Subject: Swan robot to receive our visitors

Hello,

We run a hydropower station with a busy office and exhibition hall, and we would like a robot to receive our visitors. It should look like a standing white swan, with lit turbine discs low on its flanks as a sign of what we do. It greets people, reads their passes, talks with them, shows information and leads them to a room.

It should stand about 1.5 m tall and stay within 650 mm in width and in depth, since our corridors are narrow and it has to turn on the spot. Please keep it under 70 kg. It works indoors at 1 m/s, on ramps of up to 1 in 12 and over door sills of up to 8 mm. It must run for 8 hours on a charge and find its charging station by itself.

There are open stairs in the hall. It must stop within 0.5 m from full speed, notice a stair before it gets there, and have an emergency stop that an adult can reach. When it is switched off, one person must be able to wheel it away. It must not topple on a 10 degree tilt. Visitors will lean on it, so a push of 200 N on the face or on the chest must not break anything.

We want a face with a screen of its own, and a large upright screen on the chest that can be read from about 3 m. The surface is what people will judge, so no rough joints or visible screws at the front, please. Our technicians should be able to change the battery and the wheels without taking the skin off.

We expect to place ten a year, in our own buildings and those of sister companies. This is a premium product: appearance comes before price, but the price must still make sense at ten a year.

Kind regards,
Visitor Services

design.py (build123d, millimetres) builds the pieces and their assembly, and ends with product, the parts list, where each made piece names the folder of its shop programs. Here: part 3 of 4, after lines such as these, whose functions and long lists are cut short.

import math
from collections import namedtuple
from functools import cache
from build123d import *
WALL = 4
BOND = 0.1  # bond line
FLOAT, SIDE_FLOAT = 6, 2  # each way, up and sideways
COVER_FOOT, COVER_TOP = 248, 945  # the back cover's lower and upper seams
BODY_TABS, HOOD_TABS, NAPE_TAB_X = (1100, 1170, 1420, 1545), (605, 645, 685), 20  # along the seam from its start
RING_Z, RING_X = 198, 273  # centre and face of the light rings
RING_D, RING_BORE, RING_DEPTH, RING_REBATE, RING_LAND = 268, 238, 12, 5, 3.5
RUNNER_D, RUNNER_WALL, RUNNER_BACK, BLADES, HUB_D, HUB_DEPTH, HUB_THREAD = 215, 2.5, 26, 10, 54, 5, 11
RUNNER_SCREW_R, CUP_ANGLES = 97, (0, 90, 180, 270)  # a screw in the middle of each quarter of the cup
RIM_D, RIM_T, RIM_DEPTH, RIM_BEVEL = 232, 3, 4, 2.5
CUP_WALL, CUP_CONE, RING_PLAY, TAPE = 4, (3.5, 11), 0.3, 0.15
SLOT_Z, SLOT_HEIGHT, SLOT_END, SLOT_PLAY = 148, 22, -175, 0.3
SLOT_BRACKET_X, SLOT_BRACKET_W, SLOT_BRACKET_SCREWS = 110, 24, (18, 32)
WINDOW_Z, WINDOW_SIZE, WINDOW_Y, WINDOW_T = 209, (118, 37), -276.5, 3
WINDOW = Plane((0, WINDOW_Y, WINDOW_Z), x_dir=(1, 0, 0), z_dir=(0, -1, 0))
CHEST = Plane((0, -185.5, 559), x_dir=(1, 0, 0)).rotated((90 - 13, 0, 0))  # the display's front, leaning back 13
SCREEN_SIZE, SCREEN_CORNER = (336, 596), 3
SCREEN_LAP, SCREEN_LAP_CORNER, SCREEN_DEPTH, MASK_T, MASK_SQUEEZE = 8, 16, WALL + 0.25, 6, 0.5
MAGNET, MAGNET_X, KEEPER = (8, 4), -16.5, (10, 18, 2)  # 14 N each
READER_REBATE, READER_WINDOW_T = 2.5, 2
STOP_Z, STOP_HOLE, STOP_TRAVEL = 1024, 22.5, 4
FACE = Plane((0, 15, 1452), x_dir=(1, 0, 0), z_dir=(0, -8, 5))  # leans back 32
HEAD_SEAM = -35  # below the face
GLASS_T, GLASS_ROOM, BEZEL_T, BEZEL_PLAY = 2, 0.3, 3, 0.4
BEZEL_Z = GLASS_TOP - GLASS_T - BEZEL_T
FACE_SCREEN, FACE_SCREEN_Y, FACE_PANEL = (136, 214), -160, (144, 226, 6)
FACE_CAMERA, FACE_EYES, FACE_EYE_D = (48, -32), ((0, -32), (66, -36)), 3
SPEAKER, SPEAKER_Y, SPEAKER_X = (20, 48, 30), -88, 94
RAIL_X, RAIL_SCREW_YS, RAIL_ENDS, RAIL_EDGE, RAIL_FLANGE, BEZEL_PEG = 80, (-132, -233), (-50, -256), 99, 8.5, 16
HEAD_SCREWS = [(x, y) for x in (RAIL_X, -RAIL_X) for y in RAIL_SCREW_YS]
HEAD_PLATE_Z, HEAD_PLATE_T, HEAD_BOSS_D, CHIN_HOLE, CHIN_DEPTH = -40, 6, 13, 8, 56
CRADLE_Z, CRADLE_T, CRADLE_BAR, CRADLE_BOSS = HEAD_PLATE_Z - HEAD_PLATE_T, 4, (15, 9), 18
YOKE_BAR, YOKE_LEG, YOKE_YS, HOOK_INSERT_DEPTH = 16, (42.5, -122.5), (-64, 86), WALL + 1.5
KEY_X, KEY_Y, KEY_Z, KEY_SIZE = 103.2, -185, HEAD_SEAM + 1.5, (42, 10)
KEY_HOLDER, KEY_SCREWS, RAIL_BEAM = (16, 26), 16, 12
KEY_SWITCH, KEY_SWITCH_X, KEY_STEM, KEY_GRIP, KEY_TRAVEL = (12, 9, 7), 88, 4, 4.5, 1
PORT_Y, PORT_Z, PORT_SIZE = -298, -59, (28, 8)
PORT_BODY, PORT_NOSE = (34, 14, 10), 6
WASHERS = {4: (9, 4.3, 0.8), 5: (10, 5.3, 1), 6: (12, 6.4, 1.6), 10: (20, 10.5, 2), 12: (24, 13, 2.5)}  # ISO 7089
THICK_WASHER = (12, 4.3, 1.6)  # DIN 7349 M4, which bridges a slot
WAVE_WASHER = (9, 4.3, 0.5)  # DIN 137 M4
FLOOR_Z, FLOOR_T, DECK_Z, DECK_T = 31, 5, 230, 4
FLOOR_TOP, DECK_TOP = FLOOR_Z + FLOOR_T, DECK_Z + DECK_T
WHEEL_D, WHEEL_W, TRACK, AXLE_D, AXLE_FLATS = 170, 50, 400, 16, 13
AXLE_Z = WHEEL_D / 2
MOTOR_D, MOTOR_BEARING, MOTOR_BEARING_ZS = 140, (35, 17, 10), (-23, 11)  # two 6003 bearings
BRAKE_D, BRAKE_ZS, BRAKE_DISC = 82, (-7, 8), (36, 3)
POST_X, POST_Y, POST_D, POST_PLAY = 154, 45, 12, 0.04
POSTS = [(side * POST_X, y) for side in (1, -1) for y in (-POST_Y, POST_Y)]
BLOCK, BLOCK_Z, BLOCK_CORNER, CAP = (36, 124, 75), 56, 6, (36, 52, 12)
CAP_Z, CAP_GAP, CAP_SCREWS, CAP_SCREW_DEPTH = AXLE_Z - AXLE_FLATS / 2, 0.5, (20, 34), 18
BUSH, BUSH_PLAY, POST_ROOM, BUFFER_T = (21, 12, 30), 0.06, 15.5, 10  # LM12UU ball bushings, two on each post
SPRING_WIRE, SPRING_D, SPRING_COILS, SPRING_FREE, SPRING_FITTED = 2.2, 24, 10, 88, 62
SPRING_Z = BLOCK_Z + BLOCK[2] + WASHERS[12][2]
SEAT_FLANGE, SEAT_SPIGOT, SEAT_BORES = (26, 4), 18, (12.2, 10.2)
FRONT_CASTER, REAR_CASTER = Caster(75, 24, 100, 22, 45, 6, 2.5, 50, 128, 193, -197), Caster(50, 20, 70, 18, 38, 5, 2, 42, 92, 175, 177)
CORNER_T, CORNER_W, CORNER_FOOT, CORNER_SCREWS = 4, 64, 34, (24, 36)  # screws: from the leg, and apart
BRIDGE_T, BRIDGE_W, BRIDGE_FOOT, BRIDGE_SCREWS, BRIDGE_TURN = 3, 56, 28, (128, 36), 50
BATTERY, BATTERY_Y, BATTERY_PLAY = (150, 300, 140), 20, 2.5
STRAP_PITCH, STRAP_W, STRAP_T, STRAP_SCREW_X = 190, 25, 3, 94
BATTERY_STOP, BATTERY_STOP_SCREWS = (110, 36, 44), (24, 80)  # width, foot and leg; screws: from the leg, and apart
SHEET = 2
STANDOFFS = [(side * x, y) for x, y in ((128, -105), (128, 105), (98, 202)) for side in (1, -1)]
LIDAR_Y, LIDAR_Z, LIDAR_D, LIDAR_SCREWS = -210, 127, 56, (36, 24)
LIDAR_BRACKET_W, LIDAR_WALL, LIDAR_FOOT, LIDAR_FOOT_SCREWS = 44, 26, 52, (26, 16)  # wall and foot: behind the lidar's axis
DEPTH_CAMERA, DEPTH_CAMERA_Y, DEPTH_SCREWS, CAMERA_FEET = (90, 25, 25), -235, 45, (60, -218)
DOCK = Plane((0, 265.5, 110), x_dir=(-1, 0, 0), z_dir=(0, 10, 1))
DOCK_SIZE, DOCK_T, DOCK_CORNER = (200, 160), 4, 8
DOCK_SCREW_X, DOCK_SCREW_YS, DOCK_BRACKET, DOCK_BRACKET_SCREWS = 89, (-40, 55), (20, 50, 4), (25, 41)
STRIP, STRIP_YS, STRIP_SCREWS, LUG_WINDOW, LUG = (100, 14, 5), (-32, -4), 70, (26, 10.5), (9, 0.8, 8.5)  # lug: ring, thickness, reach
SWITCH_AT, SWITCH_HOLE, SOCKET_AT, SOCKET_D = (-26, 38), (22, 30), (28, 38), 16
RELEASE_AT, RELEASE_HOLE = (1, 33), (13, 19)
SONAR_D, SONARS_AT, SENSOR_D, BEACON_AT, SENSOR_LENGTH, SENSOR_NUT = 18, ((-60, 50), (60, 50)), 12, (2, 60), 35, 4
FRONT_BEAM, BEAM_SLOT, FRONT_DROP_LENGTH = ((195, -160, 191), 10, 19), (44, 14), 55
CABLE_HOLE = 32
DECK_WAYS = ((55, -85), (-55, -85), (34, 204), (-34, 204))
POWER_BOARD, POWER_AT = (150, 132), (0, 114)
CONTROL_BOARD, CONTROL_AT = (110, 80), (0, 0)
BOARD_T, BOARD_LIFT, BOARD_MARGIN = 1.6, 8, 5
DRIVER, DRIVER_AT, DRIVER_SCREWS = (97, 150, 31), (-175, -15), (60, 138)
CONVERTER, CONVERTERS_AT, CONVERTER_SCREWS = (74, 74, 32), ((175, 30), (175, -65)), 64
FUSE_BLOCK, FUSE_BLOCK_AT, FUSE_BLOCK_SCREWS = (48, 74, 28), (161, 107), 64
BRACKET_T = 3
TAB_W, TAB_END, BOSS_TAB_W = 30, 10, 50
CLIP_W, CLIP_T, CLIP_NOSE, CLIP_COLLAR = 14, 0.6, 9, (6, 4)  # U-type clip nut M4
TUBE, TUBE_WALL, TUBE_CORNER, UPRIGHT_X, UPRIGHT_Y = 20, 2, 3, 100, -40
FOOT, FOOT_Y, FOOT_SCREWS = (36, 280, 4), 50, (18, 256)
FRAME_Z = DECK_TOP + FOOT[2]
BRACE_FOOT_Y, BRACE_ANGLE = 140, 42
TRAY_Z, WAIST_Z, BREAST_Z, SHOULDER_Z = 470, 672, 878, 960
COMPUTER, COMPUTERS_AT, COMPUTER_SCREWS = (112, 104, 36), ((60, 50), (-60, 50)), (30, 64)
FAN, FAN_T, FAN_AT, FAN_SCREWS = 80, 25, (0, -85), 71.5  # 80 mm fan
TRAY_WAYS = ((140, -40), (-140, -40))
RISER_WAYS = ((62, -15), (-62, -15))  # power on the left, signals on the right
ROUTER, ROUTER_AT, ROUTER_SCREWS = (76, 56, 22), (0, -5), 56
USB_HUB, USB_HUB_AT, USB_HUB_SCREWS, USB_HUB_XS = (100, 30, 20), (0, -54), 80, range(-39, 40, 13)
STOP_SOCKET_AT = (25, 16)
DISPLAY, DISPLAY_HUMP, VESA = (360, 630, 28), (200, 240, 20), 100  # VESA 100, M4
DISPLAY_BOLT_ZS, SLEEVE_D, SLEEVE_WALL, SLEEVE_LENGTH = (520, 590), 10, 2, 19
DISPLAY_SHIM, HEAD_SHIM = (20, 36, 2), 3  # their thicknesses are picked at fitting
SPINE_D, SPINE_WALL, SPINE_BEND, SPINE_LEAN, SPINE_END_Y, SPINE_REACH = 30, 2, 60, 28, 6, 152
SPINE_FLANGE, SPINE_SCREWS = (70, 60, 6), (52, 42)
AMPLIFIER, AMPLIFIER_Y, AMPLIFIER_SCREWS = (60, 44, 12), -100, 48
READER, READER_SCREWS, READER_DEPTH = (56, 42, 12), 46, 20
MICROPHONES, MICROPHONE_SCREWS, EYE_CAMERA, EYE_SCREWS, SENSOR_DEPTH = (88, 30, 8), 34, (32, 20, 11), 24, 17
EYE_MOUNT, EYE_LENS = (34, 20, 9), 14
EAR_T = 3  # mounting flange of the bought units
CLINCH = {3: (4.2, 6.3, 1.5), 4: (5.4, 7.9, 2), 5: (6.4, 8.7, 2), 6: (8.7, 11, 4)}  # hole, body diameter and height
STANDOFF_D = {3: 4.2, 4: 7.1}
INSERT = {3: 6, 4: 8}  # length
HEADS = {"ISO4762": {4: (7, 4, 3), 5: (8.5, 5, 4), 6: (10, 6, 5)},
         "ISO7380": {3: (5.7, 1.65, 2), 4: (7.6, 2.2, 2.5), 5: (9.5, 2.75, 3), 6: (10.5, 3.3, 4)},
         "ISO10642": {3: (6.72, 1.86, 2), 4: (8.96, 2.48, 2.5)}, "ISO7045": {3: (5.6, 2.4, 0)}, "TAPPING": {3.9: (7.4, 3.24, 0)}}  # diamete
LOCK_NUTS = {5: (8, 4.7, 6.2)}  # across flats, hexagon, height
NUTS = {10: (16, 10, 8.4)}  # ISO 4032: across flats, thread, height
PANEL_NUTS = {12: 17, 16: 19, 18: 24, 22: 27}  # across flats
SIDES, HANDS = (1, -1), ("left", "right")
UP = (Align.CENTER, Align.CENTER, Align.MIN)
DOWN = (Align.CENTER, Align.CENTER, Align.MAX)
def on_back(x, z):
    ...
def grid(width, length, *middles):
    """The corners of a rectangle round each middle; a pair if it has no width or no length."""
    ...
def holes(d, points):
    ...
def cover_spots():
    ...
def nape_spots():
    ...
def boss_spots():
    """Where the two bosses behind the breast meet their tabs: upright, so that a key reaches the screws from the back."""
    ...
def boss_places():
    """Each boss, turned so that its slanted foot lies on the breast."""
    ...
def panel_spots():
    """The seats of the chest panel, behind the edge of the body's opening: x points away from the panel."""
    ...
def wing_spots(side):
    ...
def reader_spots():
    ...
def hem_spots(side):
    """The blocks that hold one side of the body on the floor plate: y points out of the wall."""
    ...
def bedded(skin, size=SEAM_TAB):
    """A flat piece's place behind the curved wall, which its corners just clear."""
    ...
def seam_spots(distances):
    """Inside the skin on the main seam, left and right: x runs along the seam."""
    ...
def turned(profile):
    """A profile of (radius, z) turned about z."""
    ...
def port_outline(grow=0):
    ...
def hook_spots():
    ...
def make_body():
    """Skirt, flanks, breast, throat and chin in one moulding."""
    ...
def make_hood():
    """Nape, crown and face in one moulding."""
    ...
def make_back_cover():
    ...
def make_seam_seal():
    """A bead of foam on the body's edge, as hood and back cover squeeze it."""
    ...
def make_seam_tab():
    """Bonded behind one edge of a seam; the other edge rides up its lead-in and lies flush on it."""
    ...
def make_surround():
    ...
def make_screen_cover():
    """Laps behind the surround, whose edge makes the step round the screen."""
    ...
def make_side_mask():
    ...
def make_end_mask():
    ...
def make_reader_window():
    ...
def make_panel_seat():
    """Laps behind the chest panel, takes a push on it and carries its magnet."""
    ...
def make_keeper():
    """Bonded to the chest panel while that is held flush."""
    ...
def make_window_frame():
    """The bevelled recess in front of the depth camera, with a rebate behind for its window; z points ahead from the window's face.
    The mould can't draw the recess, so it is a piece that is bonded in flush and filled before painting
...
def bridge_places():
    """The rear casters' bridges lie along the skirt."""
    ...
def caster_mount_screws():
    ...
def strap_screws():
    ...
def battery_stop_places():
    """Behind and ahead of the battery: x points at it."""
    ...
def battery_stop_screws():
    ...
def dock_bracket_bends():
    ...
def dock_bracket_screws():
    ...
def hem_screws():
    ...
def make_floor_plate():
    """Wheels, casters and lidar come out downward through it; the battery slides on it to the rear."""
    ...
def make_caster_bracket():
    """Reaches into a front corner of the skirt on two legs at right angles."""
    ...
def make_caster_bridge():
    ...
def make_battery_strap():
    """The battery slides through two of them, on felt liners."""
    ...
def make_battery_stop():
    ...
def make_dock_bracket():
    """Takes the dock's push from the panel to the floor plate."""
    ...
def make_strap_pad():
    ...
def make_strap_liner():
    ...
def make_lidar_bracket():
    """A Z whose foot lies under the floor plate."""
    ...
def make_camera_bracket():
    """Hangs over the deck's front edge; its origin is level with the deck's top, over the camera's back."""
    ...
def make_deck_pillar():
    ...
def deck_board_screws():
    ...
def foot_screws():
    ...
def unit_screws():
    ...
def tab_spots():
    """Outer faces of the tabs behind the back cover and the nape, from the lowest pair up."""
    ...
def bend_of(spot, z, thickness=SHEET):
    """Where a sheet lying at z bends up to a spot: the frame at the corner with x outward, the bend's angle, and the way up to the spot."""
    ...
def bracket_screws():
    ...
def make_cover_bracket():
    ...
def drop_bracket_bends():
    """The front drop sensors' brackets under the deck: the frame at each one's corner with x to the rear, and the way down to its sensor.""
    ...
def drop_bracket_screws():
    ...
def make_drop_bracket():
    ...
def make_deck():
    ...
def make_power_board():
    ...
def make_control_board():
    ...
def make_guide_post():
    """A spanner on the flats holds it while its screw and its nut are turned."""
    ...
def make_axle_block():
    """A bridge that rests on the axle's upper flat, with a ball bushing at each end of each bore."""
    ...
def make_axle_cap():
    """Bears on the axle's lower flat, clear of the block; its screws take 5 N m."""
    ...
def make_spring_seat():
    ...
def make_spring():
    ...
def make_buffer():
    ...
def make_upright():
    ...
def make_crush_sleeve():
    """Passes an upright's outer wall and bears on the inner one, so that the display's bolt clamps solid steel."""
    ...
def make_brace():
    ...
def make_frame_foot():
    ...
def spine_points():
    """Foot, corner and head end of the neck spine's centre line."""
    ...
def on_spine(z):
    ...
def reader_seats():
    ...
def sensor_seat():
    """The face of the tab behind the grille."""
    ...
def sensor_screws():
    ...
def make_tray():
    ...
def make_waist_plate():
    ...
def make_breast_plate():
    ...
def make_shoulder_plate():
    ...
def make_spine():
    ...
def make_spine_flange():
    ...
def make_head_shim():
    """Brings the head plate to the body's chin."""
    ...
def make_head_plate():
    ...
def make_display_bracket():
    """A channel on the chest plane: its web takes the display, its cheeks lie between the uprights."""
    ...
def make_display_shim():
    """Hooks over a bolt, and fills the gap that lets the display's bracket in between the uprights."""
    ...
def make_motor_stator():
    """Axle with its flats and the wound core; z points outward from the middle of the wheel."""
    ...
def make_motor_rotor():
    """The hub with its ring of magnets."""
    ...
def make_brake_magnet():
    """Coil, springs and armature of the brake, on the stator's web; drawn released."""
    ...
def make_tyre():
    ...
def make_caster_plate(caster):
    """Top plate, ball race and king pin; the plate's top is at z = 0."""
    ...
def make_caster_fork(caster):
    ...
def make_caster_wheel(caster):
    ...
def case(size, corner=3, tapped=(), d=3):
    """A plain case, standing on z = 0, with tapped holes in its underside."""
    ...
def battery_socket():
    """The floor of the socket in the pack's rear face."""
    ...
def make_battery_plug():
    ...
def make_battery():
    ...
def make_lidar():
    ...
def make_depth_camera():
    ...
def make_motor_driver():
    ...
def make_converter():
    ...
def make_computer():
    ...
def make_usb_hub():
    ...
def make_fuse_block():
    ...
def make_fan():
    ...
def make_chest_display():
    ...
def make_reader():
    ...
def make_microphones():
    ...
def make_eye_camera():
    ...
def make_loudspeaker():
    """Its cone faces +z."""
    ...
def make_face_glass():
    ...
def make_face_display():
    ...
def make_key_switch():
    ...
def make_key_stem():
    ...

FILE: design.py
def make_service_socket():
    with BuildPart() as socket:
        extrude(port_outline(), PORT_NOSE)
        add(Pos(0, 0, PORT_NOSE) * case(PORT_BODY, 2))
        with BuildSketch():
            SlotOverall(8.4, 2.6)  # USB-C
        extrude(amount=PORT_NOSE, mode=Mode.SUBTRACT)
    return socket.part


@cache
def make_barrel(d, length=SENSOR_LENGTH):
    """A sensor or socket with a threaded barrel and a head; z = 0 is the panel's outside."""
    return turned([(0, -length), (d / 2, -length), (d / 2, 0), (d / 2 + 1.5, 0), (d / 2 + 1.5, 2), (d / 2 - 1.5, 2), (d / 2 - 1.5, 1.5), (0, 1.5)])


@cache
def make_lug():
    ring, thickness, reach = LUG
    with BuildPart() as lug:
        with BuildSketch():
            Circle(ring / 2)
            Rectangle(reach, 4, align=(Align.MIN, Align.CENTER))
            holes(WASHERS[4][1], [(0, 0)])
        extrude(amount=thickness)
        with Locations((reach, 0)):
            Cylinder(2.5, 12, align=UP)
    return lug.part


def make_stop_switch():
    """The 22 mm barrel with its bezel; z = 0 is the panel's outside."""
    return turned([(0, -42), (9, -42), (9, -18), (11, -18), (11, 0), (14.5, 0), (14.5, 5), (13, 7), (6.05, 7), (6.05, -6), (0, -6)])


def make_stop_button():
    with BuildPart() as button:
        add(turned([(0, STOP_TRAVEL - 5.9), (6, STOP_TRAVEL - 5.9), (6, 7 + STOP_TRAVEL), (16, 7 + STOP_TRAVEL), (16, 22), (0, 22)]))
        fillet(button.edges().filter_by(GeomType.CIRCLE).sort_by(Axis.Z)[-1], 6)
    return button.part


def panel_nut(across_flats, bore, height):
    with BuildPart() as nut:
        with BuildSketch():
            RegularPolygon(across_flats / 2, 6, major_radius=False)
            Circle(bore / 2, mode=Mode.SUBTRACT)
        extrude(amount=height)
    return nut.part


@cache
def make_panel_nut(d, height=SENSOR_NUT):
    return panel_nut(PANEL_NUTS[d], d, height)

def make_rocker_switch(width, height):
    """Snaps into a hole of that size."""
    rocker = height / 2 - 3
    with BuildPart() as switch:
        Box(width, height, 26, align=DOWN)
        add(case((width + 3, height + 3, 2), 1))
        with BuildSketch(Plane.YZ):
            Polygon((-rocker, 1), (rocker, 1), (rocker, 7), (0, 3.5), (-rocker, 3), align=None)
            for side in SIDES:
                Polygon(*[(side * (height / 2 + out), -DOCK_T - z) for out, z in ((-1, 0), (1, 0), (0, 6), (-1, 6))][::side], align=None)
        extrude(amount=width / 2 - 3, both=True)
    return switch.part


def make_charge_socket():
    return turned([(0, -16), (SOCKET_D / 2, -16), (SOCKET_D / 2, 0), (9.5, 0), (9.5, 2), (SOCKET_D / 2, 2), (SOCKET_D / 2, 6), (6.5, 6), (6.5, -4), (0, -4)])


@cache
def make_grommet(sheet):
    hole = CABLE_HOLE / 2
    bore, lip = hole - 2.5, hole + 2
    return turned([(bore, 1), (bore, -sheet - 1), (bore + 1, -sheet - 2), (hole, -sheet - 2), (lip, -sheet - 0.8), (lip, -sheet), (hole, -sheet), (hole, 0), (lip, 0), (lip, 0.8), (hole, 2), (bore + 1, 2)])


@cache
def make_screw(name):
    standard, size = name.split()
    d, length = (float(v) for v in size.lstrip("M").split("x"))
    across, height, key = HEADS[standard][d]
    top = 0 if standard == "ISO10642" else height
    head = {"ISO4762": [(d / 2, 0), (across / 2, 0), (across / 2, height)], "ISO10642": [(d / 2, -height), (across / 2, 0)]}.get(
        standard, [(d / 2, 0), (across / 2, 0), (across / 2, 0.35 * height), (0.3 * across, height)])
    with BuildPart() as screw:
        add(turned([(0, -length), (d / 2, -length), *head, (0, top)]))
        with BuildSketch(Plane.XY.offset(top)):
            if key:
                RegularPolygon(key / 2, 6, major_radius=False)
            else:
                for angle in (0, 90):
                    Rectangle(0.5 * across, 0.7, rotation=angle)
        extrude(amount=-0.55 * height, mode=Mode.SUBTRACT)
    return screw.part


@cache
def make_lock_nut(d):
    across_flats, hexagon, height = LOCK_NUTS[d]
    with BuildPart() as nut:
        add(panel_nut(across_flats, d, hexagon))
        add(make_washer(across_flats - 0.4, d, height))
    return nut.part


@cache
def make_clinch_nut(d):
    hole, body, height = CLINCH[d]
    return turned([(d / 2, -0.9), (hole / 2, -0.9), (hole / 2, 0), (body / 2, 0), (body / 2, height), (d / 2, height)])


@cache
def make_clip_nut(sheet):
    """Pushed over a tab's side edge, it slides along the slot until its screw clamps it; z = 0 is the tab's outer face."""
    throat = TAB_W / 2 + SIDE_FLOAT
    with BuildPart() as clip:
        with Locations((CLIP_NOSE, 0, -sheet / 2)):
            Box(CLIP_NOSE + throat + CLIP_T, CLIP_W, sheet + 2 * CLIP_T, align=(Align.MAX, Align.CENTER, Align.CENTER))
            fillet(clip.edges().filter_by(Axis.Y).group_by(Axis.X)[0], CLIP_T)
            Box(CLIP_NOSE + throat, CLIP_W, sheet, align=(Align.MAX, Align.CENTER, Align.CENTER), mode=Mode.SUBTRACT)
        with Locations((0, 0, -sheet)):
            Cylinder(CLIP_COLLAR[0] / 2, CLIP_COLLAR[1], align=DOWN)
        pierce(4, [(0, 0)])
        Cylinder(CLIP_COLLAR[0] / 2, CLIP_T, align=UP, mode=Mode.SUBTRACT)
    return clip.part


@cache
def make_insert(d):
    return turned([(d / 2, -INSERT[d]), (d / 2 + 0.5, -INSERT[d]), (d / 2 + 0.5, 0), (d / 2, 0)])


@cache
def make_standard_part(name):
    kind, size = name.split()
    if kind in HEADS:
        return make_screw(name)
    d, *length = (int(v) for v in size.lstrip("M").split("x"))
    if kind == "MAGNET":
        return turned([(0, 0), (d / 2, 0), (d / 2, *length), (0, *length)])
    if kind == "ISO4032":
        return panel_nut(*NUTS[d])
    if kind == "STANDOFF":
        return make_washer(STANDOFF_D[d], d, *length)
    if kind in ("ISO7089", "DIN137", "DIN7349"):
        return make_washer(*{"ISO7089": WASHERS[d], "DIN137": WAVE_WASHER, "DIN7349": THICK_WASHER}[kind])
    return {"ISO7040": make_lock_nut, "CLINCH": make_clinch_nut, "INSERT": make_insert}[kind](d)


# ================================================================ where the fasteners go
OVER = Rot(180, 0, 0)


def upright(points, z):
    return [Pos(x, y, z) for x, y in points]


def inverted(points, z):
    return [Pos(x, y, z) * OVER for x, y in points]


def under(frames, places):
    return [(frame.location if isinstance(frame, Plane) else frame) * place for frame in frames for place in places]


def facing_out(x, z):
    """A left and a right frame whose z points out of the robot and whose y points up."""
    return [Plane((side * x, 0, z), x_dir=(0, side, 0), z_dir=(side, 0, 0)).location for side in SIDES]


def copies(name, *numbers):
    return [f"{name}-{n}" for n in numbers]


def share(name, k, count):
    """The copies that belong to the k-th of several equal units."""
    return copies(name, *range(k * count + 1, (k + 1) * count + 1))


def put(what, way=(0, 0, 1), travel=100):
    return {"put": [what] if isinstance(what, str) else what, "from": [round(v, 4) + 0 for v in way], "travel": travel}


def put_along(what, *moves):
    return {"put": [what] if isinstance(what, str) else what, "path": [[round(v, 2) + 0 for v in move] for move in moves]}


def poured(*names):
    return {"put": list(names), "in_place": "poured"}


def group(name, steps, way=(0, 0, 1), travel=100):
    return [{"group": name, "steps": steps}, put("@" + name, way, travel)]


def lead(d, colour, *corners, moving=None):
    """A cable through the corners, bent at four diameters; its start may ride on a moving body."""
    points = [Vector(corner) for corner in corners]
    ways = [(b - a).normalized() for a, b in zip(points, points[1:])]
    stations = [(points[0], ways[0])]
    for corner, before, after in zip(points[1:], ways, ways[1:]):
        cut = max(4 * d * math.tan(math.radians(before.get_angle(after)) / 2), d)
        stations += [(corner - before * cut, before), (corner + after * cut, after)]
    stations.append((points[-1], ways[-1]))
    return {"d": d, "finish": f"{colour} rubber",
            "through": [[moving if moving and k < 2 else "chassis", [round(v, 1) for v in at], [round(v, 3) for v in way]] for k, (at, way) in enumerate(stations)]}


def pair(d, apart, *corners):
    """A red and a black wire side by side."""
    return [lead(d, colour, *(Vector(corner) + Vector(apart) * side / 2 for corner in corners)) for colour, side in zip(("red", "black"), SIDES)]


def lane(way, k, *zs):
    """Points of the k-th of eight lanes round the middle of a grommet."""
    return [(way[0] + 9 * math.cos(k * math.pi / 4), way[1] + 9 * math.sin(k * math.pi / 4), z) for z in zs]


def plug(board, name, height, shift=0, back=0):
    """From a plug on a board straight up."""
    (x, y), (dx, dy) = board[0], board[1][name]
    return [(x + dx + shift, y + dy + back, z) for z in (DECK_TOP + BOARD_LIFT + BOARD_T + 1, height)]


def in_head(*points):
    return [FACE.from_local_coords(point) for point in points]


def up_the_neck(way, k, x, behind, start=WAIST_Z):
    """Through the upper frame plates and along the spine, over the hook of the neck."""
    return [*lane(way, k, start - 35, SHOULDER_Z + 35), *((x, on_spine(z) + behind, z) for z in (1090, 1320)), *in_head((x, behind - 15, -110))]


def tapped(points, d, z=0):
    return [{"male": False, "d": d, "pitch": {3: 0.5, 4: 0.7}[d], "from": [x, y, z], "to": [x, y, z + 2 * d]} for x, y in points]


def fine_thread(d, length, male=True):
    return [{"male": male, "d": d, "pitch": 1, "from": [0, 0, 0], "to": [0, 0, -length if male else length]}]


def made(folder, material, finish):
    return {"folder": folder, "material": material, "finish": finish}


def bought(name, finish, grams, material="ABS", **more):
    return {"bought": name, "finish": finish, "material": material, "grams": grams, **more}


if __name__ == "__main__":
    rings, wheels = facing_out(RING_X, RING_Z), facing_out(TRACK / 2, AXLE_Z)
    blocks = upright(grid(2 * POST_X, 0), BLOCK_Z)
    front_casters, rear_casters = under(corner_places(), [Pos(0, 0, FRONT_CASTER.height - FLOOR_TOP)]), under(bridge_places(), [Pos(0, 0, REAR_CASTER.height - FLOOR_TOP)])
    casters = [(name, n, caster, point) for name, caster in (("Front caster", FRONT_CASTER), ("Caster", REAR_CASTER)) for n, point in enumerate(caster_points(caster), 1)]
    corner_screws, bridge_screws = caster_mount_screws()
    battery = Pos(0, BATTERY_Y, FLOOR_TOP)
    straps = upright(grid(0, STRAP_PITCH, (0, BATTERY_Y)), FLOOR_TOP)
    liners = [Pos(0, 0, BATTERY[2] + BATTERY_PLAY) * OVER, *(Location((side * (BATTERY[0] / 2 + BATTERY_PLAY), 0, BATTERY[2] / 2), (0, -90 * side, 0)) for side in SIDES)]
    lugs = under([DOCK], inverted([(0, y) for y in STRIP_YS], 0))
    front_drops, rear_drops = [beam.location for beam in beams(FRONT_BEAM, -1)], under([DOCK], rear_drop_places())
    sonars, beacon, stop_socket = under([DOCK], upright(SONARS_AT, 0)), DOCK.location * Pos(*BEACON_AT), Pos(*STOP_SOCKET_AT, BREAST_Z + SHEET)
    small_barrels = [*((place, DOCK_T) for place in (*rear_drops, beacon)), (stop_socket, SHEET)]
    seam_tabs = [*seam_spots(BODY_TABS), *seam_spots(HOOD_TABS), *(bedded(on_back(side * NAPE_TAB_X, COVER_TOP)) for side in SIDES)]
    body_tabs, hooks = 2 * len(BODY_TABS), hook_spots()
    key_at = lambda x: FACE.location * Pos(0, KEY_Y) * facing_out(x, KEY_Z)[0]
    spring_top = SPRING_Z + SPRING_FITTED
    board_z = DECK_TOP + BOARD_LIFT
    tabs, bosses, seats = tab_spots(), boss_spots(), panel_spots()
    sensors, eye = sensor_seat(), eye_spot().offset(-EYE_MOUNT[2])
    clip_nuts = [*copies("Bracket nut", 1, 2), *share("Tab nut", 0, len(tabs) - 2)]
    stop = on_back(0, STOP_Z).offset(0.04)
    camera_back = Location((0, DEPTH_CAMERA_Y, WINDOW_Z), (90, 0, 0))
    display_back = -DISPLAY[2] - DISPLAY_HUMP[2]
    cheeks = [Pos(0, UPRIGHT_Y) * place for z in DISPLAY_BOLT_ZS for place in facing_out(UPRIGHT_X, z)]
    shims = [Pos(0, UPRIGHT_Y) * place for z in DISPLAY_BOLT_ZS for place in facing_out(UPRIGHT_X - TUBE / 2 - DISPLAY_SHIM[2], z)]
    # name: standard, places; each goes in against its own z. Screws without a lock nut go in with a thread locker that plastics bear.
    fasteners = {
        "Front caster nut": ("CLINCH M6", under(front_casters, upright(grid(FRONT_CASTER.holes, FRONT_CASTER.holes), CORNER_T))),
        "Front caster screw": ("ISO7380 M6x12", under(front_casters, inverted(grid(FRONT_CASTER.holes, FRONT_CASTER.holes), -FRONT_CASTER.plate))),
        "Corner screw": ("ISO4762 M5x10", upright(corner_screws, FLOOR_TOP + CORNER_T)),
        "Caster nut": ("CLINCH M5", under(rear_casters, upright(grid(REAR_CASTER.holes, REAR_CASTER.holes), BRIDGE_T))),
        "Caster screw": ("ISO7380 M5x8", under(rear_casters, inverted(grid(REAR_CASTER.holes, REAR_CASTER.holes), -REAR_CASTER.plate))),
        "Bridge screw": ("ISO4762 M5x8", upright(bridge_screws, FLOOR_TOP + BRIDGE_T)),
        "Cap screw": ("ISO4762 M6x25", under(blocks, inverted(grid(*CAP_SCREWS), CAP_Z - CAP[2] - BLOCK_Z))),
        "Pilot washer": ("ISO7089 M6", inverted(POSTS, FLOOR_Z)),
        "Post screw": ("ISO7380 M6x16", inverted(POSTS, FLOOR_Z - WASHERS[6][2])),
        "Spring washer": ("ISO7089 M12", upright(POSTS, BLOCK_Z + BLOCK[2])),
        "Post washer": ("ISO7089 M10", upright(POSTS, spring_top + SEAT_FLANGE[1])),
        "Post nut": ("ISO4032 M10", upright(POSTS, spring_top + SEAT_FLANGE[1] + 2)),
        "Strap screw": ("ISO4762 M5x8", upright(strap_screws(), FLOOR_TOP + STRAP_T)),
        "Battery stop screw": ("ISO4762 M5x8", upright(battery_stop_screws(), FLOOR_TOP + STRAP_T)),
        "Dock bracket screw": ("ISO4762 M5x10", upright(dock_bracket_screws(), FLOOR_TOP + DOCK_BRACKET[2])),
        "Dock screw": ("ISO7380 M4x10", under([DOCK], upright(dock_screws(), 0))),
        "Slot bracket screw": ("ISO7380 M4x8", upright(slot_bracket_screws(), DECK_TOP)),
        "Drop bracket screw": ("ISO7380 M4x8", upright(drop_bracket_screws(), DECK_TOP)),
        "Slot screw": ("ISO7380 M4x8", [Location((side * SLOT_BRACKET_X, SLOT_END, SLOT_Z + SLOT_HEIGHT / 2), (90, 0, 0)) for side in SIDES]),
        "Lidar screw": ("ISO7045 M3x6", inverted(grid(*LIDAR_SCREWS, (0, LIDAR_Y)), LIDAR_Z - BRACKET_T)),
        "Lidar bracket washer": ("ISO7089 M5", inverted(grid(*LIDAR_FOOT_SCREWS, (0, LIDAR_Y + LIDAR_FOOT)), FLOOR_Z - BRACKET_T)),
        "Lidar bracket screw": ("ISO7380 M5x8", inverted(grid(*LIDAR_FOOT_SCREWS, (0, LIDAR_Y + LIDAR_FOOT)), FLOOR_Z - BRACKET_T - WASHERS[5][2])),
        "Pillar screw": ("ISO7380 M6x16", inverted(STANDOFFS, FLOOR_Z) + upright(STANDOFFS, DECK_TOP)),
        "Strip screw": ("ISO7380 M4x8", under([DOCK], inverted(strip_screws(), -DOCK_T))),
        "Lug washer": ("DIN137 M4", under(lugs, [Pos(0, 0, LUG[1])])),
        "Lug screw": ("ISO7380 M4x6", under(lugs, [Pos(0, 0, LUG[1] + WAVE_WASHER[2])])),
        "Foot nut": ("CLINCH M6", inverted(foot_screws(), DECK_Z)),
        "Board standoff": ("STANDOFF M3x12", upright(deck_board_screws(), DECK_Z)),
        "Board screw": ("ISO7045 M3x6", upright(deck_board_screws(), board_z + BOARD_T)),
        "Depth camera screw": ("ISO7045 M3x6", under([camera_back], inverted(grid(DEPTH_SCREWS, 0), -SHEET))),
        "Camera bracket screw": ("ISO7380 M4x6", upright(grid(CAMERA_FEET[0], 0, (0, CAMERA_FEET[1])), DECK_TOP + SHEET)),
        "Unit screw": ("ISO7380 M4x8", upright(unit_screws(), DECK_TOP + EAR_T)),
        "Cover bracket screw": ("ISO7380 M4x8", under(bracket_screws(), [Pos(0, 0, BRACKET_T)])),
        "Foot screw": ("ISO4762 M6x12", upright(foot_screws(), FRAME_Z)),
        "Computer screw": ("ISO7380 M3x6", inverted(grid(*COMPUTER_SCREWS, *COMPUTERS_AT), TRAY_Z)),
        "Fan nut": ("CLINCH M4", inverted(grid(FAN_SCREWS, FAN_SCREWS, FAN_AT), TRAY_Z)),
        "Fan screw": ("ISO7380 M4x30", upright(grid(FAN_SCREWS, FAN_SCREWS, FAN_AT), TRAY_Z + SHEET + FAN_T)),
        "Router screw": ("ISO7045 M3x6", upright(grid(ROUTER_SCREWS, 0, ROUTER_AT), WAIST_Z + SHEET)),
        "USB hub screw": ("ISO7045 M3x6", inverted(grid(USB_HUB_SCREWS, 0, USB_HUB_AT), WAIST_Z)),
        "Sensor nut": ("CLINCH M3", under([sensors], inverted(sensor_screws(), -SHEET))),
        "Sensor screw": ("ISO7045 M3x8", under([sensors], upright(sensor_screws(), EAR_T))),
        "Eye insert": ("INSERT M3x6", under([eye], inverted(grid(EYE_SCREWS, 0), 0))),
        "Eye screw": ("ISO7380 M3x8", under([eye], inverted(grid(EYE_SCREWS, 0), -EAR_T))),
        "Key insert": ("INSERT M3x6", under([FACE], upright(key_screws(), BEZEL_Z - RAIL_BEAM))),
        "Key screw": ("ISO10642 M3x20", under([FACE], upright(key_screws(), BEZEL_Z - 0.34))),
        "Reader nut": ("CLINCH M3", under(reader_seats(), inverted(grid(READER_SCREWS, 0), -SHEET))),
        "Reader screw": ("ISO7045 M3x8", under(reader_seats(), upright(grid(READER_SCREWS, 0), EAR_T))),
        "Display screw": ("ISO7380 M4x8", under([CHEST], inverted(grid(VESA, VESA), display_back - SHEET))),
        "Display bolt": ("ISO4762 M5x35", under(cheeks, [Pos(0, 0, TUBE_WALL - TUBE / 2 + SLEEVE_LENGTH)])),
        "Display nut": ("ISO7040 M5", under(cheeks, inverted([(0, 0)], -TUBE / 2 - DISPLAY_SHIM[2] - SHEET))),
        "Hem insert": ("INSERT M4x8", under(hem_screws(), [OVER])),
        "Hem washer": ("DIN7349 M4", under(hem_screws(), inverted([(0, 0)], -FLOOR_T))),
        "Hem screw": ("ISO7380 M4x12", under(hem_screws(), inverted([(0, 0)], -FLOOR_T - THICK_WASHER[2]))),
        "Boss insert": ("INSERT M4x8", under(bosses, [OVER])),
        "Boss washer": ("DIN7349 M4", under(bosses, inverted([(0, 0)], -SHEET))),
        "Boss screw": ("ISO7380 M4x10", under(bosses, inverted([(0, 0)], -SHEET - THICK_WASHER[2]))),
        "Wing screw": ("TAPPING 3.9x13", under(wing_spots(1) + wing_spots(-1), inverted([(0, 0)], -WALL - 0.1))),
        "Magnet": ("MAGNET {}x{}".format(*MAGNET), under(seats, [Pos(MAGNET_X, 0, -KEEPER[2] - MAGNET[1])])),
        "Runner insert": ("INSERT M3x6", under(rings, inverted(runner_screws(), -RUNNER_BACK))),
        "Runner screw": ("ISO7380 M3x8", under(rings, inverted(runner_screws(), -RUNNER_BACK - CUP_WALL))),
        "Hub screw": ("ISO7380 M5x25", under(rings, inverted([(0, 0)], -RUNNER_BACK))),
        "Head plate screw": ("ISO7380 M5x16", under([FACE], upright(grid(*SPINE_SCREWS, (0, SPINE_END_Y)), HEAD_PLATE_Z))),
        "Amplifier screw": ("ISO7045 M3x10", under([FACE], inverted(grid(AMPLIFIER_SCREWS, 0, (0, AMPLIFIER_Y)), CRADLE_Z))),
        "Bezel standoff": (f"STANDOFF M4x{BEZEL_PEG}", under([FACE], inverted(HEAD_SCREWS, BEZEL_Z + BEZEL_T))),
        "Hook insert": ("INSERT M3x6", under(hooks, [Pos(0, 0, -HOOK_INSERT_DEPTH)])),
        "Hook screw": ("ISO10642 M3x12", under(hooks, [Pos(0, 0, -0.34)])),
        "Head screw": ("ISO4762 M4x40", under([FACE], inverted(HEAD_SCREWS, CRADLE_Z - CRADLE_T))),
        "Cover screw": ("ISO10642 M4x16", under(cover_spots() + nape_spots(), [Pos(0, 0, -0.4)])),
    }

    def placed(name):
        standard, places = fasteners[name]
        return [place * make_standard_part(standard) for place in places]

    assembly = Compound(children=[
        Pos(0, 0, FLOOR_Z) * make_floor_plate(),  # Floor plate-1
        *[place * make_caster_bracket() for place in corner_places()],  # Caster bracket
        *[place * make_caster_plate(FRONT_CASTER) for place in front_casters],  # Front caster plate
        *[Pos(x, y, FRONT_CASTER.height) * make_caster_fork(FRONT_CASTER) for x, y in caster_points(FRONT_CASTER)],  # Front caster fork
        *[Location(caster_axle(FRONT_CASTER, point), (0, 90, 0)) * make_caster_wheel(FRONT_CASTER) for point in caster_points(FRONT_CASTER)],  # Front caster wheel
        *[place * make_caster_bridge() for place in bridge_places()],  # Caster bridge
        *[place * make_caster_plate(REAR_CASTER) for place in rear_casters],  # Caster plate
        *[Pos(x, y, REAR_CASTER.height) * make_caster_fork(REAR_CASTER) for x, y in caster_points(REAR_CASTER)],  # Caster fork
        *[Location(caster_axle(REAR_CASTER, point), (0, 90, 0)) * make_caster_wheel(REAR_CASTER) for point in caster_points(REAR_CASTER)],  # Caster wheel
        *[place * make_guide_post() for place in upright(POSTS, FLOOR_TOP)],  # Guide post
        *[place * make_buffer() for place in upright(POSTS, FLOOR_TOP)],  # Buffer
        *[place * make_axle_block() for place in blocks],  # Axle block
        *[place * make_washer(*BUSH) for place in under(upright(POSTS, BLOCK_Z), [Pos(), Pos(0, 0, BLOCK[2] - BUSH[2])])],  # Slide bush
        *[place * make_axle_cap() for place in upright(grid(2 * POST_X, 0), CAP_Z - CAP[2])],  # Axle cap
        *[place * make_motor_stator() for place in wheels],  # Motor stator
        *[place * make_motor_rotor() for place in wheels],  # Motor rotor
        *[place * make_washer(*MOTOR_BEARING) for place in under(wheels, [Pos(0, 0, z) for z in MOTOR_BEARING_ZS])],  # Motor bearing
        *[place * Pos(0, 0, BRAKE_ZS[0]) * make_brake_magnet() for place in wheels],  # Brake magnet
        *[place * Pos(0, 0, BRAKE_ZS[1]) * make_washer(BRAKE_D, *BRAKE_DISC) for place in wheels],  # Brake disc
        *[place * make_tyre() for place in wheels],  # Tyre
        *[place * make_spring() for place in upright(POSTS, SPRING_Z)],  # Spring
        *[place * make_spring_seat() for place in upright(POSTS, spring_top)],  # Spring seat
        battery * make_battery(),  # Battery-1
        battery * battery_socket() * make_battery_plug(),  # Battery plug-1
        *[place * make_battery_strap() for place in straps],  # Battery strap
        *[place * make_strap_liner() for place in under(straps, liners)],  # Strap liner
        *[place * make_battery_stop() for place in battery_stop_places()],  # Battery stop
        *[place * Plane.YZ.location * Pos(0, BATTERY_STOP[2] - 15, STRAP_T / 2) * make_strap_pad() for place in battery_stop_places()],  # Strap pad
        Pos(0, LIDAR_Y, FLOOR_Z - BRACKET_T) * make_lidar_bracket(),  # Lidar bracket-1
        Pos(0, LIDAR_Y, LIDAR_Z) * make_lidar(),  # Lidar-1
        Pos(0, 0, SLOT_Z - WALL) * make_slot_floor(),  # Slot floor-1
        Location((0, SLOT_END, SLOT_Z + SLOT_HEIGHT / 2), (-90, 0, 0)) * make_slot_wall(),  # Slot wall-1
        Pos(0, 0, SLOT_Z + SLOT_HEIGHT) * make_slot_roof(),  # Slot roof-1
        *[place * make_slot_bracket() for place in slot_bracket_places()],  # Slot bracket
        *[bend[0].location * make_dock_bracket() for bend in dock_bracket_bends()],  # Dock bracket
        DOCK.location * make_dock_panel(),  # Dock panel-1
        *[DOCK.location * Pos(0, y) * make_contact_strip() for y in STRIP_YS],  # Contact strip
        DOCK.location * Pos(*SWITCH_AT) * make_rocker_switch(*SWITCH_HOLE),  # Main switch-1
        DOCK.location * Pos(*RELEASE_AT) * make_rocker_switch(*RELEASE_HOLE),  # Release switch-1
        DOCK.location * Pos(*SOCKET_AT) * make_charge_socket(),  # Charge socket-1
        DOCK.location * Pos(*SOCKET_AT, -DOCK_T - 3) * make_panel_nut(SOCKET_D, 3),  # Socket nut-1
        *[place * make_lug() for place in lugs],  # Lug
        *[place * make_barrel(SONAR_D) for place in sonars],  # Sonar
        *[place * Pos(0, 0, -DOCK_T - SENSOR_NUT) * make_panel_nut(SONAR_D) for place in sonars],  # Sonar nut
        *[place * make_barrel(SENSOR_D) for place in rear_drops],  # Drop sensor
        *[bend[0].location * make_drop_bracket() for bend in drop_bracket_bends()],  # Drop bracket
        *[place * make_barrel(SONAR_D, FRONT_DROP_LENGTH) for place in front_drops],  # Front drop sensor
        *[place * Pos(0, 0, -BRACKET_T - SENSOR_NUT) * make_panel_nut(SONAR_D) for place in front_drops],  # Front drop nut
        beacon * make_barrel(SENSOR_D),  # Beacon receiver-1
        stop_socket * make_barrel(SENSOR_D, 20),  # Stop socket-1
        *[place * Pos(0, 0, -panel - SENSOR_NUT) * make_panel_nut(SENSOR_D) for place, panel in small_barrels],  # Barrel nut
        *[place * make_deck_pillar() for place in upright(STANDOFFS, FLOOR_TOP)],  # Deck pillar
        Pos(0, 0, DECK_Z) * make_deck(),  # Deck-1
        Pos(0, DEPTH_CAMERA_Y, DECK_TOP) * make_camera_bracket(),  # Camera bracket-1
        camera_back * make_depth_camera(),  # Depth camera-1
        Pos(*POWER_AT, board_z) * make_power_board(),  # Power board-1
        Pos(*CONTROL_AT, board_z) * make_control_board(),  # Control board-1
        Pos(*DRIVER_AT, DECK_TOP) * make_motor_driver(),  # Motor driver-1
        Pos(*CONVERTERS_AT[0], DECK_TOP) * make_converter(),  # Logic converter-1
        Pos(*CONVERTERS_AT[1], DECK_TOP) * make_converter(),  # Main converter-1
        Pos(*FUSE_BLOCK_AT, DECK_TOP) * make_fuse_block(),  # Fuse block-1
        *[bend_of(spot, DECK_TOP, BRACKET_T)[0].location * make_cover_bracket() for spot in tabs[:2]],  # Cover bracket
        *[place * make_frame_foot() for place in upright(grid(2 * UPRIGHT_X, 0, (0, FOOT_Y)), DECK_TOP)],  # Frame foot
        *[Location((side * UPRIGHT_X, UPRIGHT_Y, FRAME_Z), (0, 0, 90 - 90 * side)) * make_upright() for side in SIDES],  # Upright
        *[place * make_crush_sleeve() for place in under(cheeks, [Pos(0, 0, TUBE_WALL - TUBE / 2)])],  # Crush sleeve
        *[Location((side * UPRIGHT_X, BRACE_FOOT_Y, FRAME_Z), (90 - BRACE_ANGLE, 0, 0)) * make_brace() for side in SIDES],  # Brace
        Pos(0, 0, TRAY_Z) * make_tray(),  # Tray-1
        Pos(0, 0, WAIST_Z) * make_waist_plate(),  # Waist plate-1
        Pos(0, 0, BREAST_Z) * make_breast_plate(),  # Breast plate-1
        Pos(0, 0, SHOULDER_Z) * make_shoulder_plate(),  # Shoulder plate-1
        Pos(spine_points()[0]) * make_spine(),  # Spine-1
        FACE.location * Pos(0, SPINE_END_Y, CRADLE_Z - HEAD_SHIM - SPINE_FLANGE[2]) * make_spine_flange(),  # Spine flange-1
        FACE.location * Pos(0, SPINE_END_Y, CRADLE_Z - HEAD_SHIM) * make_head_shim(),  # Head shim-1
        *[place * make_grommet(DECK_T) for place in upright(DECK_WAYS, DECK_TOP)],  # Deck grommet

        *[place * make_grommet(SHEET) for place in upright(TRAY_WAYS, TRAY_Z + SHEET) + [p for z in (WAIST_Z, BREAST_Z, SHOULDER_Z) for p in upright(RISER_WAYS, z + SHEET)]],  # Frame grommet
        *[spot.location * make_clip_nut(BRACKET_T) for spot in tabs[:2]],  # Bracket nut
        *[spot.location * make_clip_nut(SHEET) for spot in tabs[2:]],  # Tab nut
        *[spot.offset(CLIP_T).location * make_cover_pad() for spot in tabs],  # Cover pad
        *[place * make_computer() for place in upright(COMPUTERS_AT, TRAY_Z + SHEET)],  # Computer
        Pos(*FAN_AT, TRAY_Z + SHEET) * make_fan(),  # Fan-1
        Pos(*ROUTER_AT, WAIST_Z) * OVER * case(ROUTER, 4, grid(ROUTER_SCREWS, 0)),  # Router-1
        Pos(*USB_HUB_AT, WAIST_Z + SHEET) * make_usb_hub(),  # USB hub-1
        sensors.location * make_microphones(),  # Microphones-1
        eye.location * make_eye_mount(),  # Eye mount-1
        eye.offset(-EAR_T).location * make_eye_camera(),  # Eye camera-1
        *[seat.location * make_reader() for seat in reader_seats()],  # Reader
        CHEST.location * make_display_bracket(),  # Display bracket-1
        *[place * make_display_shim() for place in shims],  # Display shim
        CHEST.location * make_chest_display(),  # Chest display-1
        Pos(0, 0, 0) * make_body(),  # Body-1
        Pos(0, 0, 0) * make_seam_seal(),  # Seam seal-1
        *[spot.location * make_seam_tab() for spot in seam_tabs],  # Seam tab
        *[spot.location * make_hem_block() for side in SIDES for spot in hem_spots(side)[:-1]],  # Hem block
        hem_spots(1)[-1].location * make_left_rear_block(),  # Left rear block-1
        hem_spots(-1)[-1].location * make_right_rear_block(),  # Right rear block-1
        *[spot.location * make_shell_boss() for spot in boss_places()],  # Shell boss
        *[spot.location * make_panel_seat() for spot in seats],  # Panel seat
        FACE.location * Pos(0, 0, CRADLE_Z) * make_chin_cradle(),  # Chin cradle-1
        FACE.location * make_cradle_bed(1),  # Left cradle bed-1
        FACE.location * make_cradle_bed(-1),  # Right cradle bed-1
        FACE.location * Pos(0, PORT_Y, PORT_Z) * make_service_socket(),  # Service socket-1
        Pos(0, 0, 0) * make_left_wing(),  # Left wing-1
        Pos(0, 0, 0) * make_right_wing(),  # Right wing-1
        *[place * Rot(0, 0, angle) * make_ring_cup() for place in rings for angle in CUP_ANGLES],  # Ring cup
        *[place * make_cup_bed() for place in rings],  # Cup bed
        *[place * make_light_ring() for place in rings],  # Light ring
        *[place * Pos(0, 0, -RING_DEPTH - BOARD_T) * make_light_board() for place in rings],  # Light board
        *[place * Pos(0, 0, -RIM_DEPTH) * make_turbine_rim() for place in rings],  # Turbine rim
        *[place * Pos(0, 0, -RUNNER_BACK) * make_runner() for place in rings],  # Runner
        *[place * Pos(0, 0, -HUB_DEPTH) * make_hub_cap() for place in rings],  # Hub cap
        WINDOW.location * make_window_frame(),  # Window frame-1
        WINDOW.location * Pos(0, 0, -WINDOW_T) * make_camera_window(),  # Camera window-1
        CHEST.location * make_surround(),  # Surround-1
        *[place * make_keeper() for place in under(seats, [Pos(MAGNET_X, 0, -KEEPER[2])])],  # Keeper
        CHEST.location * Pos(0, 0, -SCREEN_DEPTH) * make_screen_cover(),  # Screen cover-1
        *[CHEST.location * Plane.YZ.offset(side * (SCREEN_SIZE[0] + MASK_T) / 2 - MASK_T / 2).location * make_side_mask() for side in SIDES],  # Side mask
        *[CHEST.location * Plane.XZ.offset(side * (SCREEN_SIZE[1] + MASK_T) / 2 - MASK_T / 2).location * make_end_mask() for side in SIDES],  # End mask
        *[spot.offset(BOND - READER_REBATE).location * make_reader_window() for spot in reader_spots()],  # Reader window
        Pos(0, 0, 0) * make_back_cover(),  # Back cover-1
        Pos(0, 0, 0) * make_hood(),  # Hood-1
        stop.location * make_stop_switch(),  # Stop switch-1
        stop.location * make_stop_button(),  # Stop button-1
        stop.location * Pos(0, 0, -WALL - 6.18) * make_panel_nut(22, 6),  # Stop nut-1
        FACE.location * Pos(0, 0, CRADLE_Z) * make_head_plate(),  # Head plate-1
        FACE.location * Pos(0, AMPLIFIER_Y, HEAD_PLATE_Z) * case(AMPLIFIER, 2, grid(AMPLIFIER_SCREWS, 0)),  # Amplifier-1
        FACE.location * make_left_head_rail(),  # Left head rail-1
        FACE.location * make_right_head_rail(),  # Right head rail-1
        FACE.location * make_crown_yoke(),  # Crown yoke-1
        FACE.location * make_rail_bed(1),  # Left rail bed-1
        FACE.location * make_rail_bed(-1),  # Right rail bed-1
        FACE.location * make_yoke_bed(),  # Yoke bed-1
        *[FACE.location * Pos(0, SPEAKER_Y) * place * make_loudspeaker() for place in facing_out(SPEAKER_X - SPEAKER[0], HEAD_SEAM)],  # Loudspeaker
        FACE.location * Pos(0, 0, BEZEL_Z) * make_face_bezel(),  # Face bezel-1
        FACE.location * Pos(0, 0, BEZEL_Z + BEZEL_T) * make_face_glass(),  # Face glass-1
        FACE.location * Pos(0, FACE_SCREEN_Y, BEZEL_Z - FACE_PANEL[2]) * make_face_display(),  # Face display-1
        FACE.location * Pos(*FACE_CAMERA, BEZEL_Z - 6) * case((12, 12, 6), 1),  # Face camera-1
        FACE.location * Pos(KEY_SWITCH_X - KEY_HOLDER[0] / 2, KEY_Y, BEZEL_Z - RAIL_BEAM) * make_key_holder(),  # Key holder-1
        key_at(KEY_SWITCH_X) * make_key_switch(),  # Key switch-1
        key_at(KEY_SWITCH_X) * make_key_stem(),  # Key stem-1
        key_at(KEY_X) * make_side_key(),  # Side key-1
        *[copy for copy in placed("Front caster nut")],  # Front caster nut
        *[copy for copy in placed("Front caster screw")],  # Front caster screw
        *[copy for copy in placed("Corner screw")],  # Corner screw
        *[copy for copy in placed("Caster nut")],  # Caster nut
        *[copy for copy in placed("Caster screw")],  # Caster screw
        *[copy for copy in placed("Bridge screw")],  # Bridge screw
        *[copy for copy in placed("Cap screw")],  # Cap screw
        *[copy for copy in placed("Pilot washer")],  # Pilot washer
        *[copy for copy in placed("Post screw")],  # Post screw
        *[copy for copy in placed("Spring washer")],  # Spring washer
        *[copy for copy in placed("Post washer")],  # Post washer
        *[copy for copy in placed("Post nut")],  # Post nut
        *[copy for copy in placed("Strap screw")],  # Strap screw
        *[copy for copy in placed("Battery stop screw")],  # Battery stop screw
        *[copy for copy in placed("Dock bracket screw")],  # Dock bracket screw
        *[copy for copy in placed("Dock screw")],  # Dock screw
        *[copy for copy in placed("Slot bracket screw")],  # Slot bracket screw
        *[copy for copy in placed("Drop bracket screw")],  # Drop bracket screw
        *[copy for copy in placed("Slot screw")],  # Slot screw
        *[copy for copy in placed("Lidar screw")],  # Lidar screw
        *[copy for copy in placed("Lidar bracket washer")],  # Lidar bracket washer
        *[copy for copy in placed("Lidar bracket screw")],  # Lidar bracket screw
        *[copy for copy in placed("Pillar screw")],  # Pillar screw
        *[copy for copy in placed("Strip screw")],  # Strip screw
        *[copy for copy in placed("Lug washer")],  # Lug washer
        *[copy for copy in placed("Lug screw")],  # Lug screw
        *[copy for copy in placed("Foot nut")],  # Foot nut
        *[copy for copy in placed("Board standoff")],  # Board standoff
        *[copy for copy in placed("Board screw")],  # Board screw
        *[copy for copy in placed("Depth camera screw")],  # Depth camera screw
        *[copy for copy in placed("Camera bracket screw")],  # Camera bracket screw
        *[copy for copy in placed("Unit screw")],  # Unit screw
        *[copy for copy in placed("Cover bracket screw")],  # Cover bracket screw
        *[copy for copy in placed("Foot screw")],  # Foot screw
        *[copy for copy in placed("Computer screw")],  # Computer screw
        *[copy for copy in placed("Fan nut")],  # Fan nut
        *[copy for copy in placed("Fan screw")],  # Fan screw
        *[copy for copy in placed("Router screw")],  # Router screw
        *[copy for copy in placed("USB hub screw")],  # USB hub screw
        *[copy for copy in placed("Sensor nut")],  # Sensor nut
        *[copy for copy in placed("Sensor screw")],  # Sensor screw
        *[copy for copy in placed("Eye insert")],  # Eye insert
        *[copy for copy in placed("Eye screw")],  # Eye screw
        *[copy for copy in placed("Key insert")],  # Key insert
        *[copy for copy in placed("Key screw")],  # Key screw
        *[copy for copy in placed("Reader nut")],  # Reader nut
        *[copy for copy in placed("Reader screw")],  # Reader screw
        *[copy for copy in placed("Display screw")],  # Display screw
        *[copy for copy in placed("Display bolt")],  # Display bolt
        *[copy for copy in placed("Display nut")],  # Display nut
        *[copy for copy in placed("Hem insert")],  # Hem insert
        *[copy for copy in placed("Hem washer")],  # Hem washer
        *[copy for copy in placed("Hem screw")],  # Hem screw
        *[copy for copy in placed("Boss insert")],  # Boss insert
        *[copy for copy in placed("Boss washer")],  # Boss washer
        *[copy for copy in placed("Boss screw")],  # Boss screw
        *[copy for copy in placed("Wing screw")],  # Wing screw
        *[copy for copy in placed("Magnet")],  # Magnet
        *[copy for copy in placed("Runner insert")],  # Runner insert
        *[copy for copy in placed("Runner screw")],  # Runner screw
        *[copy for copy in placed("Hub screw")],  # Hub screw
        *[copy for copy in placed("Head plate screw")],  # Head plate screw
        *[copy for copy in placed("Amplifier screw")],  # Amplifier screw
        *[copy for copy in placed("Bezel standoff")],  # Bezel standoff
        *[copy for copy in placed("Hook insert")],  # Hook insert
        *[copy for copy in placed("Hook screw")],  # Hook screw
        *[copy for copy in placed("Head screw")],  # Head screw
        *[copy for copy in placed("Cover screw")],  # Cover screw
    ])

    def fit(name, k=0, count=None, by=None, lift=32):
        """Steps that put in fasteners: all of that name, or the k-th lot of so many; by is the way out of a hollow."""
        places = fasteners[name][1]
        ways = {}
        for n in range(k * count, (k + 1) * count) if count else range(len(places)):
            way = Plane(places[n]).z_dir * (-1 if name.endswith("standoff") else 1)
            ways.setdefault(tuple(round(v, 4) for v in way), []).append(f"{name}-{n + 1}")
        return [put_along(names, Vector(way) * lift, by) if by else put(names, way, lift) for way, names in ways.items()]

    def every(name):
        return share(name, 0, len(fasteners[name][1]))

    DOWNWARD, AHEAD, BEHIND = (0, 0, -1), (0, -1, 0), (0, 1, 0)

    def slide_steps(k):
        lower, upper = (share("Slide bush", k, 4)[end::2] for end in (0, 1))
        return group(f"{HANDS[k]} slide", [{"put": [f"Axle block-{k + 1}"]}, put(lower, DOWNWARD), put(upper)], travel=200)

    def strap_steps(k):
        lining = [put(name, Plane(place).z_dir, 20) for name, place in zip(share("Strap liner", k, 3), liners)]
        return group(f"strap {k + 1}", [{"put": [f"Battery strap-{k + 1}"]}, *lining])

    def motor(k):
        return [*(f"{part}-{k + 1}" for part in ("Motor stator", "Brake magnet", "Brake disc", "Motor rotor", "Tyre")), *share("Motor bearing", k, 2)]

    def wheel_steps(k):
        return [put(motor(k), DOWNWARD, 200), put(f"Axle cap-{k + 1}", DOWNWARD), *fit("Cap screw", k, 4)]

    def barrel_steps(name, n):
        """A sensor or socket and the n-th small nut."""
        way = Plane(small_barrels[n - 1][0]).z_dir
        return [put(name, way, 45), put(f"Barrel nut-{n}", -way, 38)]

    def front_drop_steps(k):
        way = Plane(front_drops[k]).z_dir
        return group(f"{HANDS[k]} drop sensor", [{"put": [f"Drop bracket-{k + 1}"]}, put(f"Front drop sensor-{k + 1}", way, 65), put(f"Front drop nut-{k + 1}", -way, 58)], DOWNWARD)

    def hem_blocks(k):
        return [*share("Hem block", k, 3), f"{HANDS[k].title()} rear block-1"]

    def side_steps(k):
        hand, out, inward = HANDS[k], (SIDES[k], 0, 0), (-SIDES[k], 0, 0)
        return [*(put_along(name, Vector(inward) * 80, (0, 0, -400)) for name in share("Ring cup", k, 4)), poured(f"Cup bed-{k + 1}"),
                *(put_along(name, spot.y_dir * -10, (0, 0, -60)) for name, spot in zip(hem_blocks(k), hem_spots(SIDES[k]))), *fit("Hem insert", k, 4),
                *(step for n in range(k * len(seats) // 2, (k + 1) * len(seats) // 2) for step in (put_along(f"Panel seat-{n + 1}", seats[n].z_dir * -15, seats[n].x_dir * -40, CHEST.z_dir * 100), *fit("Magnet", n, 1))),
                put(f"Shell boss-{k + 1}", BEHIND, 200), *fit("Boss insert", k, 1), put(f"{hand.title()} wing-1", out), *fit("Wing screw", k, 2), *light_steps(k)]

    def light_steps(k):
        out = (SIDES[k], 0, 0)
        turbine = [{"put": [f"Runner-{k + 1}"]}, *fit("Runner insert", k, 4), put(f"Hub cap-{k + 1}", out), *fit("Hub screw", k, 1), put(f"Turbine rim-{k + 1}", out)]
        return [put(f"Light board-{k + 1}", out), put(f"Light ring-{k + 1}", out), *group(f"{HANDS[k]} turbine", turbine, out), *fit("Runner screw", k, 4)]

    def tab_steps(numbers, *moves):
        return [put_along(f"Seam tab-{n + 1}", seam_tabs[n].z_dir * -15, *moves) for n in numbers]

    def pads(*numbers):
        return [step for n in numbers for step in (put(clip_nuts[n - 1], -tabs[n - 1].x_dir, 28), put(f"Cover pad-{n}", tabs[n - 1].z_dir, 20))]

    along_neck = (0, math.sin(math.radians(SPINE_LEAN)), math.cos(math.radians(SPINE_LEAN)))
    # The posts' nuts run on by hand before they meet the springs. Wheels, casters and lidar go in from below when the body is on, as they are changed.
    # What is bonded into body and hood is held by a jig that stands on the hem and takes its places from the frame; the adhesive fills what the wall's scatter leaves.
    order = [
        {"put": ["Floor plate-1"]},
        *(step for k in (0, 1) for step in group(f"corner {k + 1}", [{"put": [f"Caster bracket-{k + 1}"]}, *fit("Front caster nut", k, 4)])), *fit("Corner screw"),
        *(step for k in (0, 1) for step in group(f"bridge {k + 1}", [{"put": [f"Caster bridge-{k + 1}"]}, *fit("Caster nut", k, 4)])), *fit("Bridge screw"),
        put(share("Guide post", 0, 4)), *fit("Pilot washer"), *fit("Post screw"), put(share("Buffer", 0, 4), travel=210), *slide_steps(0), *slide_steps(1), *fit("Spring washer", lift=120),
        put(share("Spring", 0, 4), travel=120), put(share("Spring seat", 0, 4)), *fit("Post washer", lift=45), *fit("Post nut", lift=45),
        *strap_steps(0), *strap_steps(1), *fit("Strap screw"), put(copies("Dock bracket", 1, 2)), *fit("Dock bracket screw"),
        *group("front stop", [{"put": ["Battery stop-2"]}, put("Strap pad-2", BEHIND, 30)], travel=170), *fit("Battery stop screw", 1, 2),
        put(share("Deck pillar", 0, 6)), *fit("Pillar screw", 0, 6),
        *group("deck", [{"put": ["Deck-1"]}, *fit("Foot nut"), *fit("Board standoff"), put(share("Deck grommet", 0, len(DECK_WAYS))),
                        put(copies("Slot bracket", 1, 2), DOWNWARD), *fit("Slot bracket screw"), *front_drop_steps(0), *front_drop_steps(1), *fit("Drop bracket screw")]), *fit("Pillar screw", 1, 6),
        *group("depth camera", [{"put": ["Camera bracket-1"]}, put("Depth camera-1", AHEAD), *fit("Depth camera screw")]), *fit("Camera bracket screw"),
        put(["Power board-1", "Control board-1"]), *fit("Board screw"), put(["Motor driver-1", "Logic converter-1", "Main converter-1", "Fuse block-1"]), *fit("Unit screw"),
        *(step for n in (1, 2) for step in group(f"cover bracket {n}", [{"put": [f"Cover bracket-{n}"]}, *pads(n)])), *fit("Cover bracket screw"),
        *group("body", [
            {"put": ["Body-1"]}, *group("window", [{"put": ["Window frame-1"]}, put("Camera window-1", BEHIND)], AHEAD), *side_steps(0), *side_steps(1),
            *group("eye", [{"put": ["Eye mount-1"]}, *fit("Eye insert")], -eye.z_dir, 250), put("Eye camera-1", -eye.z_dir, 250), *fit("Eye screw"),
            put(["Chin cradle-1", "Service socket-1"], FACE.z_dir), poured("Left cradle bed-1", "Right cradle bed-1"), *tab_steps(range(body_tabs), (0, 450, 0)), poured("Seam seal-1")], travel=320),
        *fit("Hem washer"), *fit("Hem screw"),
        *group("slot lining", [{"put": ["Slot floor-1"]}, put("Slot wall-1"), put("Slot roof-1")], AHEAD, 130), *fit("Slot screw", lift=130),
        *(step for name, n, _, _ in casters for step in (put([f"{name} {part}-{n}" for part in ("plate", "fork", "wheel")], DOWNWARD, 110), *fit(f"{name} screw", n - 1, 4))),
        *wheel_steps(0), *wheel_steps(1),
        *group("lidar", [{"put": ["Lidar bracket-1"]}, put("Lidar-1"), *fit("Lidar screw")], DOWNWARD, 160), *fit("Lidar bracket washer"), *fit("Lidar bracket screw"),
        {"group": "frame", "steps": [
            {"put": ["Tray-1"]}, *fit("Fan nut"), put(copies("Upright", 1, 2), travel=260), put(copies("Frame foot", 1, 2), DOWNWARD),
            put(copies("Brace", 1, 2), (0, 1, 1), 60), put("Waist plate-1", travel=320),
            *group("breast plate", [{"put": ["Breast plate-1"]}, *fit("Reader nut")], travel=120), *group("shoulder plate", [{"put": ["Shoulder plate-1"]}, *fit("Sensor nut")]),
            put("Spine-1", along_neck, 260), put("Spine flange-1", FACE.z_dir), *pads(*range(3, 11)), *(put(share("Frame grommet", k, 2), travel=30) for k in range(4)),
            put(copies("Computer", 1, 2), BEHIND, 200), *fit("Computer screw"), put("Fan-1", AHEAD), *fit("Fan screw"), put("Router-1", DOWNWARD, 60), *fit("Router screw"),
            put("USB hub-1", AHEAD), *fit("USB hub screw"), *barrel_steps("Stop socket-1", 4),
            *(put(copies("Crush sleeve", k + 1, k + 3), (side, 0, 0)) for k, side in enumerate(SIDES)), put("Microphones-1", sensors.z_dir), *fit("Sensor screw")]},
        put_along("@frame", (0, 3, 3.5), (0, 13, 0), (0, 8, 14.5), (0, 480, 0)), *(step for k in range(4) for step in fit("Foot screw", k, 2, (0, -300 if k % 2 else 300, 0))), *fit("Boss washer", lift=150), *fit("Boss screw", lift=150),
        *(put(f"Reader-{k + 1}", seat.z_dir) for k, seat in enumerate(reader_seats())), *fit("Reader screw"),
        {"group": "display", "steps": [{"put": ["Chest display-1"]}, put("Display bracket-1", -CHEST.z_dir), *fit("Display screw")]},
        put_along("@display", CHEST.y_dir * 9, CHEST.z_dir * 260), *fit("Display bolt", lift=40),
        put(copies("Display shim", 1, 2), travel=35), put(copies("Display shim", 3, 4), travel=35), *fit("Display nut"),
